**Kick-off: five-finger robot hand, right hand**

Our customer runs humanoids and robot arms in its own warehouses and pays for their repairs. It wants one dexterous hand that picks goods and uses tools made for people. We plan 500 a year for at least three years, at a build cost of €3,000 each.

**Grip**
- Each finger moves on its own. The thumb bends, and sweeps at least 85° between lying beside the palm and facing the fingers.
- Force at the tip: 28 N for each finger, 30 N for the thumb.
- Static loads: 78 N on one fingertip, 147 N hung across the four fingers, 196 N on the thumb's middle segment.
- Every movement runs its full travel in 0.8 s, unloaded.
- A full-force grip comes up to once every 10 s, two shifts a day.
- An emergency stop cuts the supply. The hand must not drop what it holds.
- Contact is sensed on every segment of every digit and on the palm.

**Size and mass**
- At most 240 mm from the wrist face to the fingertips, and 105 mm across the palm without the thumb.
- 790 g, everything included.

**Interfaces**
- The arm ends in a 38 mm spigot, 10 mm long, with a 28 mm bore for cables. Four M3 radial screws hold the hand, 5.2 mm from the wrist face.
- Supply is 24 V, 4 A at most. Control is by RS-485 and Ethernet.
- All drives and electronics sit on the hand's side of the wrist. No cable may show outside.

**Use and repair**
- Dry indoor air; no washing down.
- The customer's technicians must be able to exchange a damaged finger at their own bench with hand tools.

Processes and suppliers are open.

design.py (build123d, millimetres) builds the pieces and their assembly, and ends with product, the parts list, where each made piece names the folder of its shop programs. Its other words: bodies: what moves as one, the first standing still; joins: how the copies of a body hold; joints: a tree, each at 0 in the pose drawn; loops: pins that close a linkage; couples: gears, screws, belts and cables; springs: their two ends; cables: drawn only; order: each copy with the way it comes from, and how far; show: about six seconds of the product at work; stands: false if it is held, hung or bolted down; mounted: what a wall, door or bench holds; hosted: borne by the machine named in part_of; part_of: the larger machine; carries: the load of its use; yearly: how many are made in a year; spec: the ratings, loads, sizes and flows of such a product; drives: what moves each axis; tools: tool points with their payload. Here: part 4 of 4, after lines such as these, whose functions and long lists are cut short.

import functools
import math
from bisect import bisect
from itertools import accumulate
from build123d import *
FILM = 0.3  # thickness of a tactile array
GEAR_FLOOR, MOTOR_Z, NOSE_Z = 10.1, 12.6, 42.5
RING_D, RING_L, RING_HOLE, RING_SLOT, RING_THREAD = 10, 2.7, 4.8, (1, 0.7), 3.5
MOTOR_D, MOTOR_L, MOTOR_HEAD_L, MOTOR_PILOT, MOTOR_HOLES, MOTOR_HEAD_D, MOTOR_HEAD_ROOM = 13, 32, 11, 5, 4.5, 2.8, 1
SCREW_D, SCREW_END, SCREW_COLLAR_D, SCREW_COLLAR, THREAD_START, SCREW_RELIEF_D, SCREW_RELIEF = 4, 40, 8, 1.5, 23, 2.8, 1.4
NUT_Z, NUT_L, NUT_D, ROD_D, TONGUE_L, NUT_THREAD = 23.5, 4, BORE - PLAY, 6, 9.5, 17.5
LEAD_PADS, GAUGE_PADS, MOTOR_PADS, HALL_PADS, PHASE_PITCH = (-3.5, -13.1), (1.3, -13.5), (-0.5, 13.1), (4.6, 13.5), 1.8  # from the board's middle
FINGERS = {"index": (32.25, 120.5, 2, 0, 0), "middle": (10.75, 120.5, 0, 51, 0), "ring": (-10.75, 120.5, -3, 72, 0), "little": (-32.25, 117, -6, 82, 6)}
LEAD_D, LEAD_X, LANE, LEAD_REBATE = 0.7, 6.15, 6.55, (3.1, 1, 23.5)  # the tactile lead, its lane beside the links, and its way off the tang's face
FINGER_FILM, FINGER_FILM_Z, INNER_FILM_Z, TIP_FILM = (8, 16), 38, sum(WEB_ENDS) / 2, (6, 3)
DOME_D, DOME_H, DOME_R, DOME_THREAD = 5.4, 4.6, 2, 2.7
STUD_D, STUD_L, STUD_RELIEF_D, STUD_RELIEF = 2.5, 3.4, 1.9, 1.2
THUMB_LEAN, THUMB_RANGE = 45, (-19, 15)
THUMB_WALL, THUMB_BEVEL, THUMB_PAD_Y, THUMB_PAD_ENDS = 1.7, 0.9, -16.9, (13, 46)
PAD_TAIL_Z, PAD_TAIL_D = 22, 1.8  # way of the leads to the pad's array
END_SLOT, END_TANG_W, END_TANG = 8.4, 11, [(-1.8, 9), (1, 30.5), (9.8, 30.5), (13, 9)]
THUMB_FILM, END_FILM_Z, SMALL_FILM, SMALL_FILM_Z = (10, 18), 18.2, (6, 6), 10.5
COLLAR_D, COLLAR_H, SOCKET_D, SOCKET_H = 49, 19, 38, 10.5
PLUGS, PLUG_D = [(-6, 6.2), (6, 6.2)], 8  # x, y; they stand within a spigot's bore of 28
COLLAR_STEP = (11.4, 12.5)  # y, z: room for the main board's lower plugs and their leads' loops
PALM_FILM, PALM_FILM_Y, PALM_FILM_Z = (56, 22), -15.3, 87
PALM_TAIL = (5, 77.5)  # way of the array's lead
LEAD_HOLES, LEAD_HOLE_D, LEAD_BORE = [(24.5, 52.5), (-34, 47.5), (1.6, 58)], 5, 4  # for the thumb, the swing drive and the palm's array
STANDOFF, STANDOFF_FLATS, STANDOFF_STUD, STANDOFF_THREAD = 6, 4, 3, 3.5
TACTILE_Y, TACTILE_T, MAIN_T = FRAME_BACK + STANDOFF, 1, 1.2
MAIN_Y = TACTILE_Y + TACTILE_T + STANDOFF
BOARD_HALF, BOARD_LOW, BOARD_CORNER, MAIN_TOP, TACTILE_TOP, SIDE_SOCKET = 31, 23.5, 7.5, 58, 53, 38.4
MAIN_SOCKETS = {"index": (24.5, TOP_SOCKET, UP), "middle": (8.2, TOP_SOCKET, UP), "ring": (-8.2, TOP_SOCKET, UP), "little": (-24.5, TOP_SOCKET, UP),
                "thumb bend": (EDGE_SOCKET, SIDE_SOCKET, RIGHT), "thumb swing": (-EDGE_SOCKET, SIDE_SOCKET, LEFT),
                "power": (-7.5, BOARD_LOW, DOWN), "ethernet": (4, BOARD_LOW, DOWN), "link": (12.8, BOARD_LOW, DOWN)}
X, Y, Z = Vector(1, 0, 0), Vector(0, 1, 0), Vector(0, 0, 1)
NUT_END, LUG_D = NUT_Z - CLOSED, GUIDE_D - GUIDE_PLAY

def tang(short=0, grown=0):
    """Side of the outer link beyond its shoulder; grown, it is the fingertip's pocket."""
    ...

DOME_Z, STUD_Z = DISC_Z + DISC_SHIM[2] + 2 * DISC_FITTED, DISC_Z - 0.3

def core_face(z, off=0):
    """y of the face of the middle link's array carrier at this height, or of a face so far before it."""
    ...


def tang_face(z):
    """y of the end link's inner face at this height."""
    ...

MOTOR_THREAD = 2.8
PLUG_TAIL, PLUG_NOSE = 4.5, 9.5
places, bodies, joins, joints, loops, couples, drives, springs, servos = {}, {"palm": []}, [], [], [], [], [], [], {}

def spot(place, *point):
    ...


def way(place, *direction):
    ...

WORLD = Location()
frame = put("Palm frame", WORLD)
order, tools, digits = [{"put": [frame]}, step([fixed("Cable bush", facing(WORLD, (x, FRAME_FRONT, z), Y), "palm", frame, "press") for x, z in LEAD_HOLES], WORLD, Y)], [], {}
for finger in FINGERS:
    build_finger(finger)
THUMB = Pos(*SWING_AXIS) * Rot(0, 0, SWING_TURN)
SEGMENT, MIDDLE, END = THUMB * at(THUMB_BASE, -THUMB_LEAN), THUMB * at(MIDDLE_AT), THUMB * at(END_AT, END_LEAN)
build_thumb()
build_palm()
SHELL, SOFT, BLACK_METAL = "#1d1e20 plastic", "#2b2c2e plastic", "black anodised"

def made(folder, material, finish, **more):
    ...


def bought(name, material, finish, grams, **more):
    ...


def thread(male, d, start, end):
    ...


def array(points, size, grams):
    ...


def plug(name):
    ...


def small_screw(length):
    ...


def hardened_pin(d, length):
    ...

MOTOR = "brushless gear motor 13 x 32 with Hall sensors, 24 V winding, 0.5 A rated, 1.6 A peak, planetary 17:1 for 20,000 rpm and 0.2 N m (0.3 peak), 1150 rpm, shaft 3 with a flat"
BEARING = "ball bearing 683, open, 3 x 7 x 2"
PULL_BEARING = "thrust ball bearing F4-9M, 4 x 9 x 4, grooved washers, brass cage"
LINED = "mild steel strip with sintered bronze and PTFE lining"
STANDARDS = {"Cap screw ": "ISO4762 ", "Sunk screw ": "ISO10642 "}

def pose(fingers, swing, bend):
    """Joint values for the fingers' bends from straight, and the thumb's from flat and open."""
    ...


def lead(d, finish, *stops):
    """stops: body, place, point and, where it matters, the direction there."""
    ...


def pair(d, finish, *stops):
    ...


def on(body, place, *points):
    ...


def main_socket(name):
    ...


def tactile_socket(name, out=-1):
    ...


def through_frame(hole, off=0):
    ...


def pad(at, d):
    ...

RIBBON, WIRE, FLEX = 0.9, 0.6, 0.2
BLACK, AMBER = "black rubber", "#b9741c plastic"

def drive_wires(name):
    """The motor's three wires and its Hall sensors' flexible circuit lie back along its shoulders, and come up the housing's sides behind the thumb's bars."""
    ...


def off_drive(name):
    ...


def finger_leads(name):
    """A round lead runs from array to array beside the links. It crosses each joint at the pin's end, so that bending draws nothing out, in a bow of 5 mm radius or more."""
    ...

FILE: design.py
def thumb_leads():
    """Both leave the first segment over the yoke, and lie in a bight behind the swing pin, which gives the 10 mm that swing and bend draw out."""
    first, middle, last, p, top = "thumb first link", "thumb middle link", "thumb end link", servos["thumb bend"], END_TANG[1][1]

    def tang(x, z):
        return (x, tang_face(z) - FILM / 2, z)

    def core(x, z):
        return (x, core_face(z, 0.05), z)

    def to_palm(off):
        bight = [((28, -18.4, 50.6 + off), -X), ((20.4, -20, 51.4 + off), -X), ((16.9, -16.5, 51.8 + off), Y), ((20.6, -13.2, 52.2 + off), X)]
        return [*on("thumb yoke", THUMB, ((-4.8, 5, 50 + off), -Y)), *on("palm", WORLD, *bight), *through_frame(0, off), *on("palm", WORLD, (29, 3.8 - off, 52))]

    return [*pair(FLEX, BLACK, *on(last, END, ((0, 3, top + FILM / 2), -Y), tang(0, top + 0.1), tang(0, top - 0.7), tang(0, top - 4))),
            *pair(LEAD_D / 2, BLACK, *on(last, END, ((4.4, tang_face(9) - 0.35, 9.3), -Z), (4.4, -2.6, 6), (4.4, -3.6, 3.6)), *on(middle, MIDDLE, (3.2, 6, 17.6), core(2.7, 14.6), core(2.6, 13.3))),
            *pair(LEAD_D / 2, BLACK, *on(middle, MIDDLE, core(2.6, 7.7), (2.6, 1.6, 5.6), (2.6, -2.4, 3.4)), *on(first, SEGMENT, (2.6, -14.8, 55.4), (2.6, -11.6, 52), (4.4, -9.9, 49), (6.3, -11, 45.5),
                 ((6.2, -13.8, 34), -Z), (2.4, -13.9, 25.4), ((0.4, THUMB_PAD_Y + 1.2, PAD_TAIL_Z), -Y), ((0.4, THUMB_PAD_Y, PAD_TAIL_Z), -Y))),
            *pair(LEAD_D / 2, BLACK, *on(first, SEGMENT, ((-0.4, THUMB_PAD_Y, PAD_TAIL_Z), Y), ((-0.4, THUMB_PAD_Y + 1.2, PAD_TAIL_Z), Y), (-2.8, -13.6, 18.6), (-4.6, -13.2, 9.5)), *to_palm(0.7),
                 *on("palm", WORLD, (33.6, 5.5, 47), (33.4, 7.8, 40)), tactile_socket("thumb")),
            lead(RIBBON, BLACK, *on("thumb bend case", p, (pad(LEAD_PADS, RIBBON), (-0.6, 0.6, 0.8)), (-6, 8.4, 17.8), ((-8.2, 6.4, 23), Z), ((-8.2, 4.4, 40), (0, -0.3, 1)), (-6.4, 0.6, 45.9), ((-6.4, -10.6, 46), -Y), ((-6.2, -16.2, 41.4), -Z),
                                    ((-5.6, -18.2, 17), -Z)), *on(first, SEGMENT, (-4.9, -12.4, 8.5)), *to_palm(-0.4), *on("palm", WORLD, (36, 7.5, 48), (35.4, 13.2, 41)), main_socket("thumb bend")),
            lead(RIBBON, BLACK, *off_drive("thumb swing"), *on("palm", WORLD, (-28.4, -22, 34.6), (-32.4, -19, 40.6), (-33.6, -14.6, 46)), *through_frame(1), *on("palm", WORLD, (-36.2, 8, 45.6), (-35.4, 13.4, 40.6)), main_socket("thumb swing"))]


def palm_leads():
    """The leads of the wrist's plugs lie in a loop in the collar's step, so that they can be drawn out of their sockets."""
    (x, z), (hx, hz), (step_y, step_z) = PALM_TAIL, LEAD_HOLES[2], COLLAR_STEP
    plugs = [lead(d, BLACK, *on("palm", WORLD, ((px, py, SOCKET_H + PLUG_TAIL + 0.8), Z), ((px - 3.4, py + 3.4, COLLAR_H + 2.4), (-1, 1, 0)), ((sx - 8.6, step_y + 2, step_z + 5.2), (0, 0.3, -1)),
                                ((sx - 4.3, step_y + 3.8, step_z + 1), (1, 0.2, 0)), ((sx, MAIN_Y + MAIN_T + 0.9, step_z + 5.3), Z)), main_socket(name))
             for (px, py), name, d in zip(PLUGS, ("power", "ethernet"), (1.2, RIBBON)) for sx in MAIN_SOCKETS[name][:1]]
    return [*plugs, *pair(LEAD_D / 2, BLACK, *on("palm", WORLD, ((x, PALM_FILM_Y, z), Y), ((x + 0.3, -11.4, z - 3.5), -Z), ((x - 0.4, -11.6, hz + 5), -Z)), *through_frame(2),
                         *on("palm", WORLD, (hx - 0.5, 8, hz - 2.6), ((hx - 1.6, 9, hz - 7), -Z)), tactile_socket("palm")),
            *pair(FLEX, "white plastic", tactile_socket("link", 1), *on("palm", WORLD, ((MAIN_SOCKETS["link"][0], step_y + 1, BOARD_LOW - 3.5), Y)), main_socket("link"))]


# Rails: 24 V, 4 A peak, from a supply on the arm through the power plug (with RS-485 A and B, which a diode array clamps at the socket), a 4 A fuse and a surge diode on the main board;
#        3.3 V, 0.6 A, from the main board's step-down converter, for the processors, the sensors and Ethernet.
#        A shunt behind the fuse tells the main processor the whole current, and it sets the drives' duties so that their sum stays under 4 A.
#        The bridges are pulsed: 1.1 A in a standing motor, which is 28 N at a straight fingertip, takes 0.57 A from the rail, so five digits take 2.8 A.
# Drives: each gets 24 V, ground and the serial line's two wires by a ribbon of 4 x AWG 28, 3.2 wide, from a 2 A top-entry socket of the main board.
#         Its own board holds a 3.3 V regulator, the three-phase bridge for the motor's three wires of AWG 30, the lands for the flexible circuit of its Hall sensors,
#         the amplifier for the gauge's flexible tail, and the holes for the strip's three tabs.
#         The bridge reports the current, and the processor holds it under 1.6 A; from that and a thermistor it works out the winding's heat, and turns the motor off
#         before 100 C or when it stands. The screws lock themselves, so a grip takes no current, and there are no brakes.
#         The thumb's two ribbons go through the frame's bushes with their crimped contacts bare; these latch into the plugs, and come out again for service.
# Arrays: a lead of 4 x AWG 40 (3.3 V, ground, clock, data) from each digit and one from the palm end on the tactile board; each lead has its own data line,
#         and each array on it its own address. The cores are not crimped: they are soldered to the four lands of a stiffened flexible tab, 2.5 x 8 x 0.3 at a pitch of 0.5,
#         and potted there with the jacket. The tab passes the frame's bushes, and a zero-force socket clamps it. A flat cable (pin 1 to pin 1) ties the tactile board to the main board.
# Stop: the arm's stop button cuts the 24 V outside the hand. Ethernet runs from its plug to the main board.
cables = [*(wire for name in servos for wire in drive_wires(name)), *(wire for name in FINGERS for wire in finger_leads(name)), *thumb_leads(), *palm_leads()]

product = {
    "name": "Five-finger dexterous robot hand",
    "yearly": 500,
    "part_of": "robot arm",
    "stands": False,
    "mounted": ["Wrist collar-1"],
    "pieces": {
        "Wrist collar": made("wrist_collar", "aluminium 6061-T6", "aluminium"),
        "Palm frame": made("palm_frame", "aluminium 7075-T6", BLACK_METAL),
        "Palm shell": made("palm_shell", "PC-ABS", SHELL),
        "Back shell": made("back_shell", "PC-ABS", SHELL),
        "Pocket liner": made("pocket_liner", "PC-ABS", SHELL),
        "Palm skin": made("palm_skin", "rubber NBR", SOFT),
        "Main board": made("main_board", "FR4", "green plastic"),
        "Tactile board": made("tactile_board", "FR4", "green plastic"),
        "Knuckle bracket": made("knuckle_bracket", "aluminium 7075-T6", "aluminium"),
        "First link": made("first_link", "titanium Ti-6Al-4V", "titanium"),
        "Outer link": made("outer_link", "aluminium 7075-T6", "aluminium"),
        "Little outer link": made("little_outer_link", "aluminium 7075-T6", "aluminium"),
        "Joint bush": made("joint_bush", "phosphor bronze", "bronze"),
        "Bar bush": made("bar_bush", "phosphor bronze", "bronze"),
        "Finger bar": made("finger_bar", "stainless spring steel 301", "stainless steel"),
        "Finger cover": made("finger_cover", "PC-ABS", SHELL),
        "Finger pad": made("finger_pad", "silicone", SOFT),
        "Finger sleeve": made("finger_sleeve", "PC-ABS", SHELL),
        "Little sleeve": made("little_sleeve", "PC-ABS", SHELL),
        "Fingertip": made("fingertip", "silicone", SOFT),
        "Drive anchor": made("drive_anchor", "aluminium 7075-T6", "aluminium"),
        "Swing anchor": made("swing_anchor", "aluminium 7075-T6", "aluminium"),
        "Drive housing": made("drive_housing", "aluminium 6061-T6", "aluminium", threads=[thread(False, RING_D, (0, 0, GEAR_FLOOR), (0, 0, GEAR_FLOOR + RING_THREAD))]),
        "Force cell": made("force_cell", "alloy steel 42CrMo4", "nickel"),
        "Lead screw": made("lead_screw", "alloy steel 42CrMo4", "blackened steel", threads=[thread(True, SCREW_D, (0, 0, THREAD_START), (0, 0, SCREW_END))]),
        "Push rod": made("push_rod", "phosphor bronze", "nickel", threads=[thread(False, SCREW_D, (0, 0, NUT_END), (0, 0, NUT_END + NUT_THREAD))]),
        "Screw gear": made("screw_gear", "alloy steel 42CrMo4", "steel"),
        "Motor pinion": made("motor_pinion", "alloy steel 42CrMo4", "steel"),
        "Thrust bearing seat": made("thrust_bearing_seat", "bearing steel 100Cr6", "steel"),
        "Thrust bearing washer": made("thrust_bearing_washer", "bearing steel 100Cr6", "steel"),
        "Ball cage": made("ball_cage", "PA6", "white plastic"),
        "Bearing ring": made("bearing_ring", "brass C360", "brass", threads=[thread(True, RING_D, (0, 0, 0), (0, 0, RING_L))]),
        "Nose cap": made("nose_cap", "stainless spring steel 301", "stainless steel"),
        "Drive board": made("drive_board", "FR4", "green plastic"),
        "Thumb bracket": made("thumb_bracket", "aluminium 7075-T6", "aluminium"),
        "Thumb yoke": made("thumb_yoke", "aluminium 7075-T6", "aluminium"),
        "Swing pin": made("swing_pin", "stainless steel 420", "stainless steel", threads=[thread(True, STUD_D, (0, 0, STUD_Z + STUD_RELIEF), (0, 0, STUD_Z + STUD_L))]),
        "Swing bush": made("swing_bush", "phosphor bronze", "bronze"),
        "Dome nut": made("dome_nut", "stainless steel 303", "stainless steel", threads=[thread(False, STUD_D, (0, 0, 0), (0, 0, DOME_THREAD))]),
        "Thumb pin": made("thumb_pin", "stainless steel 420", "stainless steel"),
        "Thumb front frame": made("thumb_front_frame", "aluminium 7075-T6", BLACK_METAL),
        "Thumb back frame": made("thumb_back_frame", "aluminium 7075-T6", BLACK_METAL),
        "Thumb front shell": made("thumb_front_shell", "PC-ABS", SHELL),
        "Thumb back shell": made("thumb_back_shell", "PC-ABS", SHELL),
        "Thumb pad": made("thumb_pad", "rubber NBR", SOFT),
        "Thumb middle link": made("thumb_middle_link", "aluminium 7075-T6", BLACK_METAL),
        "Array carrier": made("array_carrier", "stainless spring steel 301", "stainless steel"),
        "Thumb front plate": made("thumb_front_plate", "aluminium 6061-T6", BLACK_METAL),
        "Thumb back plate": made("thumb_back_plate", "aluminium 6061-T6", BLACK_METAL),
        "Thumb wrap": made("thumb_wrap", "silicone", SOFT),
        "Thumb end link": made("thumb_end_link", "aluminium 7075-T6", "aluminium"),
        "Thumb tip": made("thumb_tip", "silicone", SOFT),
        "Thumb bar": made("thumb_bar", "stainless spring steel 301", "blackened steel"),
        "Tip bar": made("tip_bar", "stainless spring steel 301", "stainless steel"),
        "Gear motor": bought(MOTOR, "steel", "steel", 22, threads=[thread(False, 1.6, (x, 0, 0), (x, 0, MOTOR_THREAD)) for x in (-MOTOR_HOLES, MOTOR_HOLES)]),
        "Motor shaft": bought(MOTOR, "steel", "steel", 0.5),
        "Thrust ball": bought("bearing ball 2.5, grade 10", "bearing steel 100Cr6", "steel", 0.064),
        "Pull bearing": bought(PULL_BEARING, "bearing steel 100Cr6", "steel", 0.75),
        "Pull bearing washer": bought(PULL_BEARING, "bearing steel 100Cr6", "steel", 0.4),
        "Bearing outer ring": bought(BEARING, "bearing steel 100Cr6", "steel", 0.22),
        "Bearing inner ring": bought(BEARING, "bearing steel 100Cr6", "steel", 0.1),
        "Nose bush": bought("wrapped composite bush 6 x 8 x 4", LINED, "tin-plated steel", 0.6),
        "Long nose bush": bought("wrapped composite bush 6 x 8 x 8", LINED, "tin-plated steel", 1.2),
        "Spring shim": bought("shim ring 3 x 6 x 0.3, steel, DIN 988", "spring steel", "steel", 0.05),
        "Swing shim": bought("shim ring 4 x 8 x 0.2, steel, DIN 988", "spring steel", "steel", 0.06),
        "Disc spring": bought("disc spring 6 x 3.2 x 0.3, 0.45 high, 119 N at 0.34", "spring steel 51CrV4", "phosphated, dark grey", 0.05, flexible=True),
        "Wiper": bought("sprung wiper pin 2 x 3.5 for a membrane potentiometer, 2 N when pressed to 3", "stainless steel 304", "stainless steel", 0.05),
        "Position strip": bought("membrane potentiometer strip 10 kohm, 12 mm travel, self-adhesive, with three solder tabs", "PET", "black plastic", 0.06),
        "Strain gauge": bought("foil strain gauge, diaphragm rosette, full bridge 1 kohm", "polyimide", "#b9741c plastic", 0.02),
        "Finger array": array("12 x 8", FINGER_FILM, 0.1),
        "Inner array": array("10 x 8", FINGER_FILM, 0.1),
        "Tip array": array("3 x 3", TIP_FILM, 0.02),
        "Thumb array": array("12 x 8", THUMB_FILM, 0.1),
        "Small array": array("3 x 3", SMALL_FILM, 0.03),
        "Palm array": array("8 x 14", PALM_FILM, 0.6),
        "Power plug": plug("circular panel plug M8 A, 4 pins, 30 V, 4 A"),
        "Ethernet plug": plug("circular panel plug M8 D, 4 pins, 100 Mbit/s"),
        "Light pipe": bought("light pipe 2 x 6.2", "PC", "clear", 0.05),
        "Cable bush": bought("cable bush 4 x 5 x 9, cut from silicone sleeving", "silicone", "black rubber", 0.08),
        "Standoff": bought("male-female hexagon standoff M2 x 6 + 3, 4 across flats, brass", "brass", "brass", 0.7,
                           threads=[thread(True, 2, (0, 0, -0.6), (0, 0, -STANDOFF_STUD)), thread(False, 2, (0, 0, STANDOFF), (0, 0, STANDOFF - STANDOFF_THREAD))]),
        "Insert": {"bought": "INSERT M2x3"},
        "Motor screw": small_screw(3.5),
        "Board screw": small_screw(3),
        "Cell screw": {"bought": "ISO4762 M1.6x5", "finish": "blackened steel"},  # class 12.9: a pair bears a pull of 2800 N
        **{f"{name.title()} spring": bought(f"extension spring, music wire 0.6, outside 4.6, 24 coils, reduced hooks, one long, 0.86 N/mm ({name} finger)", "spring steel", "zinc steel", 0.75, flexible=True) for name in FINGERS},
        "Base spring": bought("torsion spring 1 x 6.2, 7 coils, legs 5 and 6, wound up 75 degrees as fitted", "spring steel", "zinc steel", 0.8, flexible=True),
        "End spring": bought("torsion spring 0.4 x 4.2, 5 coils, legs 5.6 and 5, wound up 90 degrees as fitted", "stainless spring steel 301", "stainless steel", 0.07, flexible=True),
        "Mounting screw": {"bought": "ISO7380 M3x8", "finish": "stainless steel", "hosted": True},
        **{name: {"bought": standard + name[len(kind):], "finish": "blackened steel"} for kind, standard in STANDARDS.items() for name in places if name.startswith(kind)},
        **{name: hardened_pin(*map(float, name.split()[1].split("x"))) for name in places if name.startswith("Dowel")},
    },
    "bodies": bodies,
    "joins": joins,  # "glue" is retaining compound between metals, contact adhesive under the rubber, and a silicone adhesive on primer under the silicone; the screws carry a nylon locking patch
    "joints": joints,
    "loops": loops,
    "couples": couples,
    "springs": springs,
    "drives": drives,
    "tools": tools,
    "cables": cables,
    "order": order,
    "show": [{"move": pose((0, 0, 0, 0), 0, 0), "seconds": 1},
             {"move": pose((82, 82, 82, 82), 0, 0), "seconds": 1},
             {"move": pose((0, 0, 0, 0), 95, 0), "seconds": 1},
             {"move": pose((42, 42, 60, 70), 75, 14), "seconds": 1.2},
             {"move": pose((0, 0, 82, 82), 95, 30), "seconds": 1},
             {"move": pose([f[3] for f in FINGERS.values()], 0, -THUMB_RANGE[0]), "seconds": 1}],
    "carries": [{"on": [f"Finger pad-{k}" for k in (1, 2, 3, 4)], "newtons": 147, "way": [0, 1, 0]}],
    "spec": {"loads": [{"on": "Outer link-1", "newtons": 78, "way": [0, 1, 0], "at": tools[0]["at"]},
                       {"on": "Thumb middle link-1", "newtons": 196, "way": way(MIDDLE, 0, 1, 0), "at": spot(MIDDLE, 0, core_face(SMALL_FILM_Z), SMALL_FILM_Z)}],
             "grams": 790, "size": [None, None, 211.5], "volts": 24, "watts": 96},
}
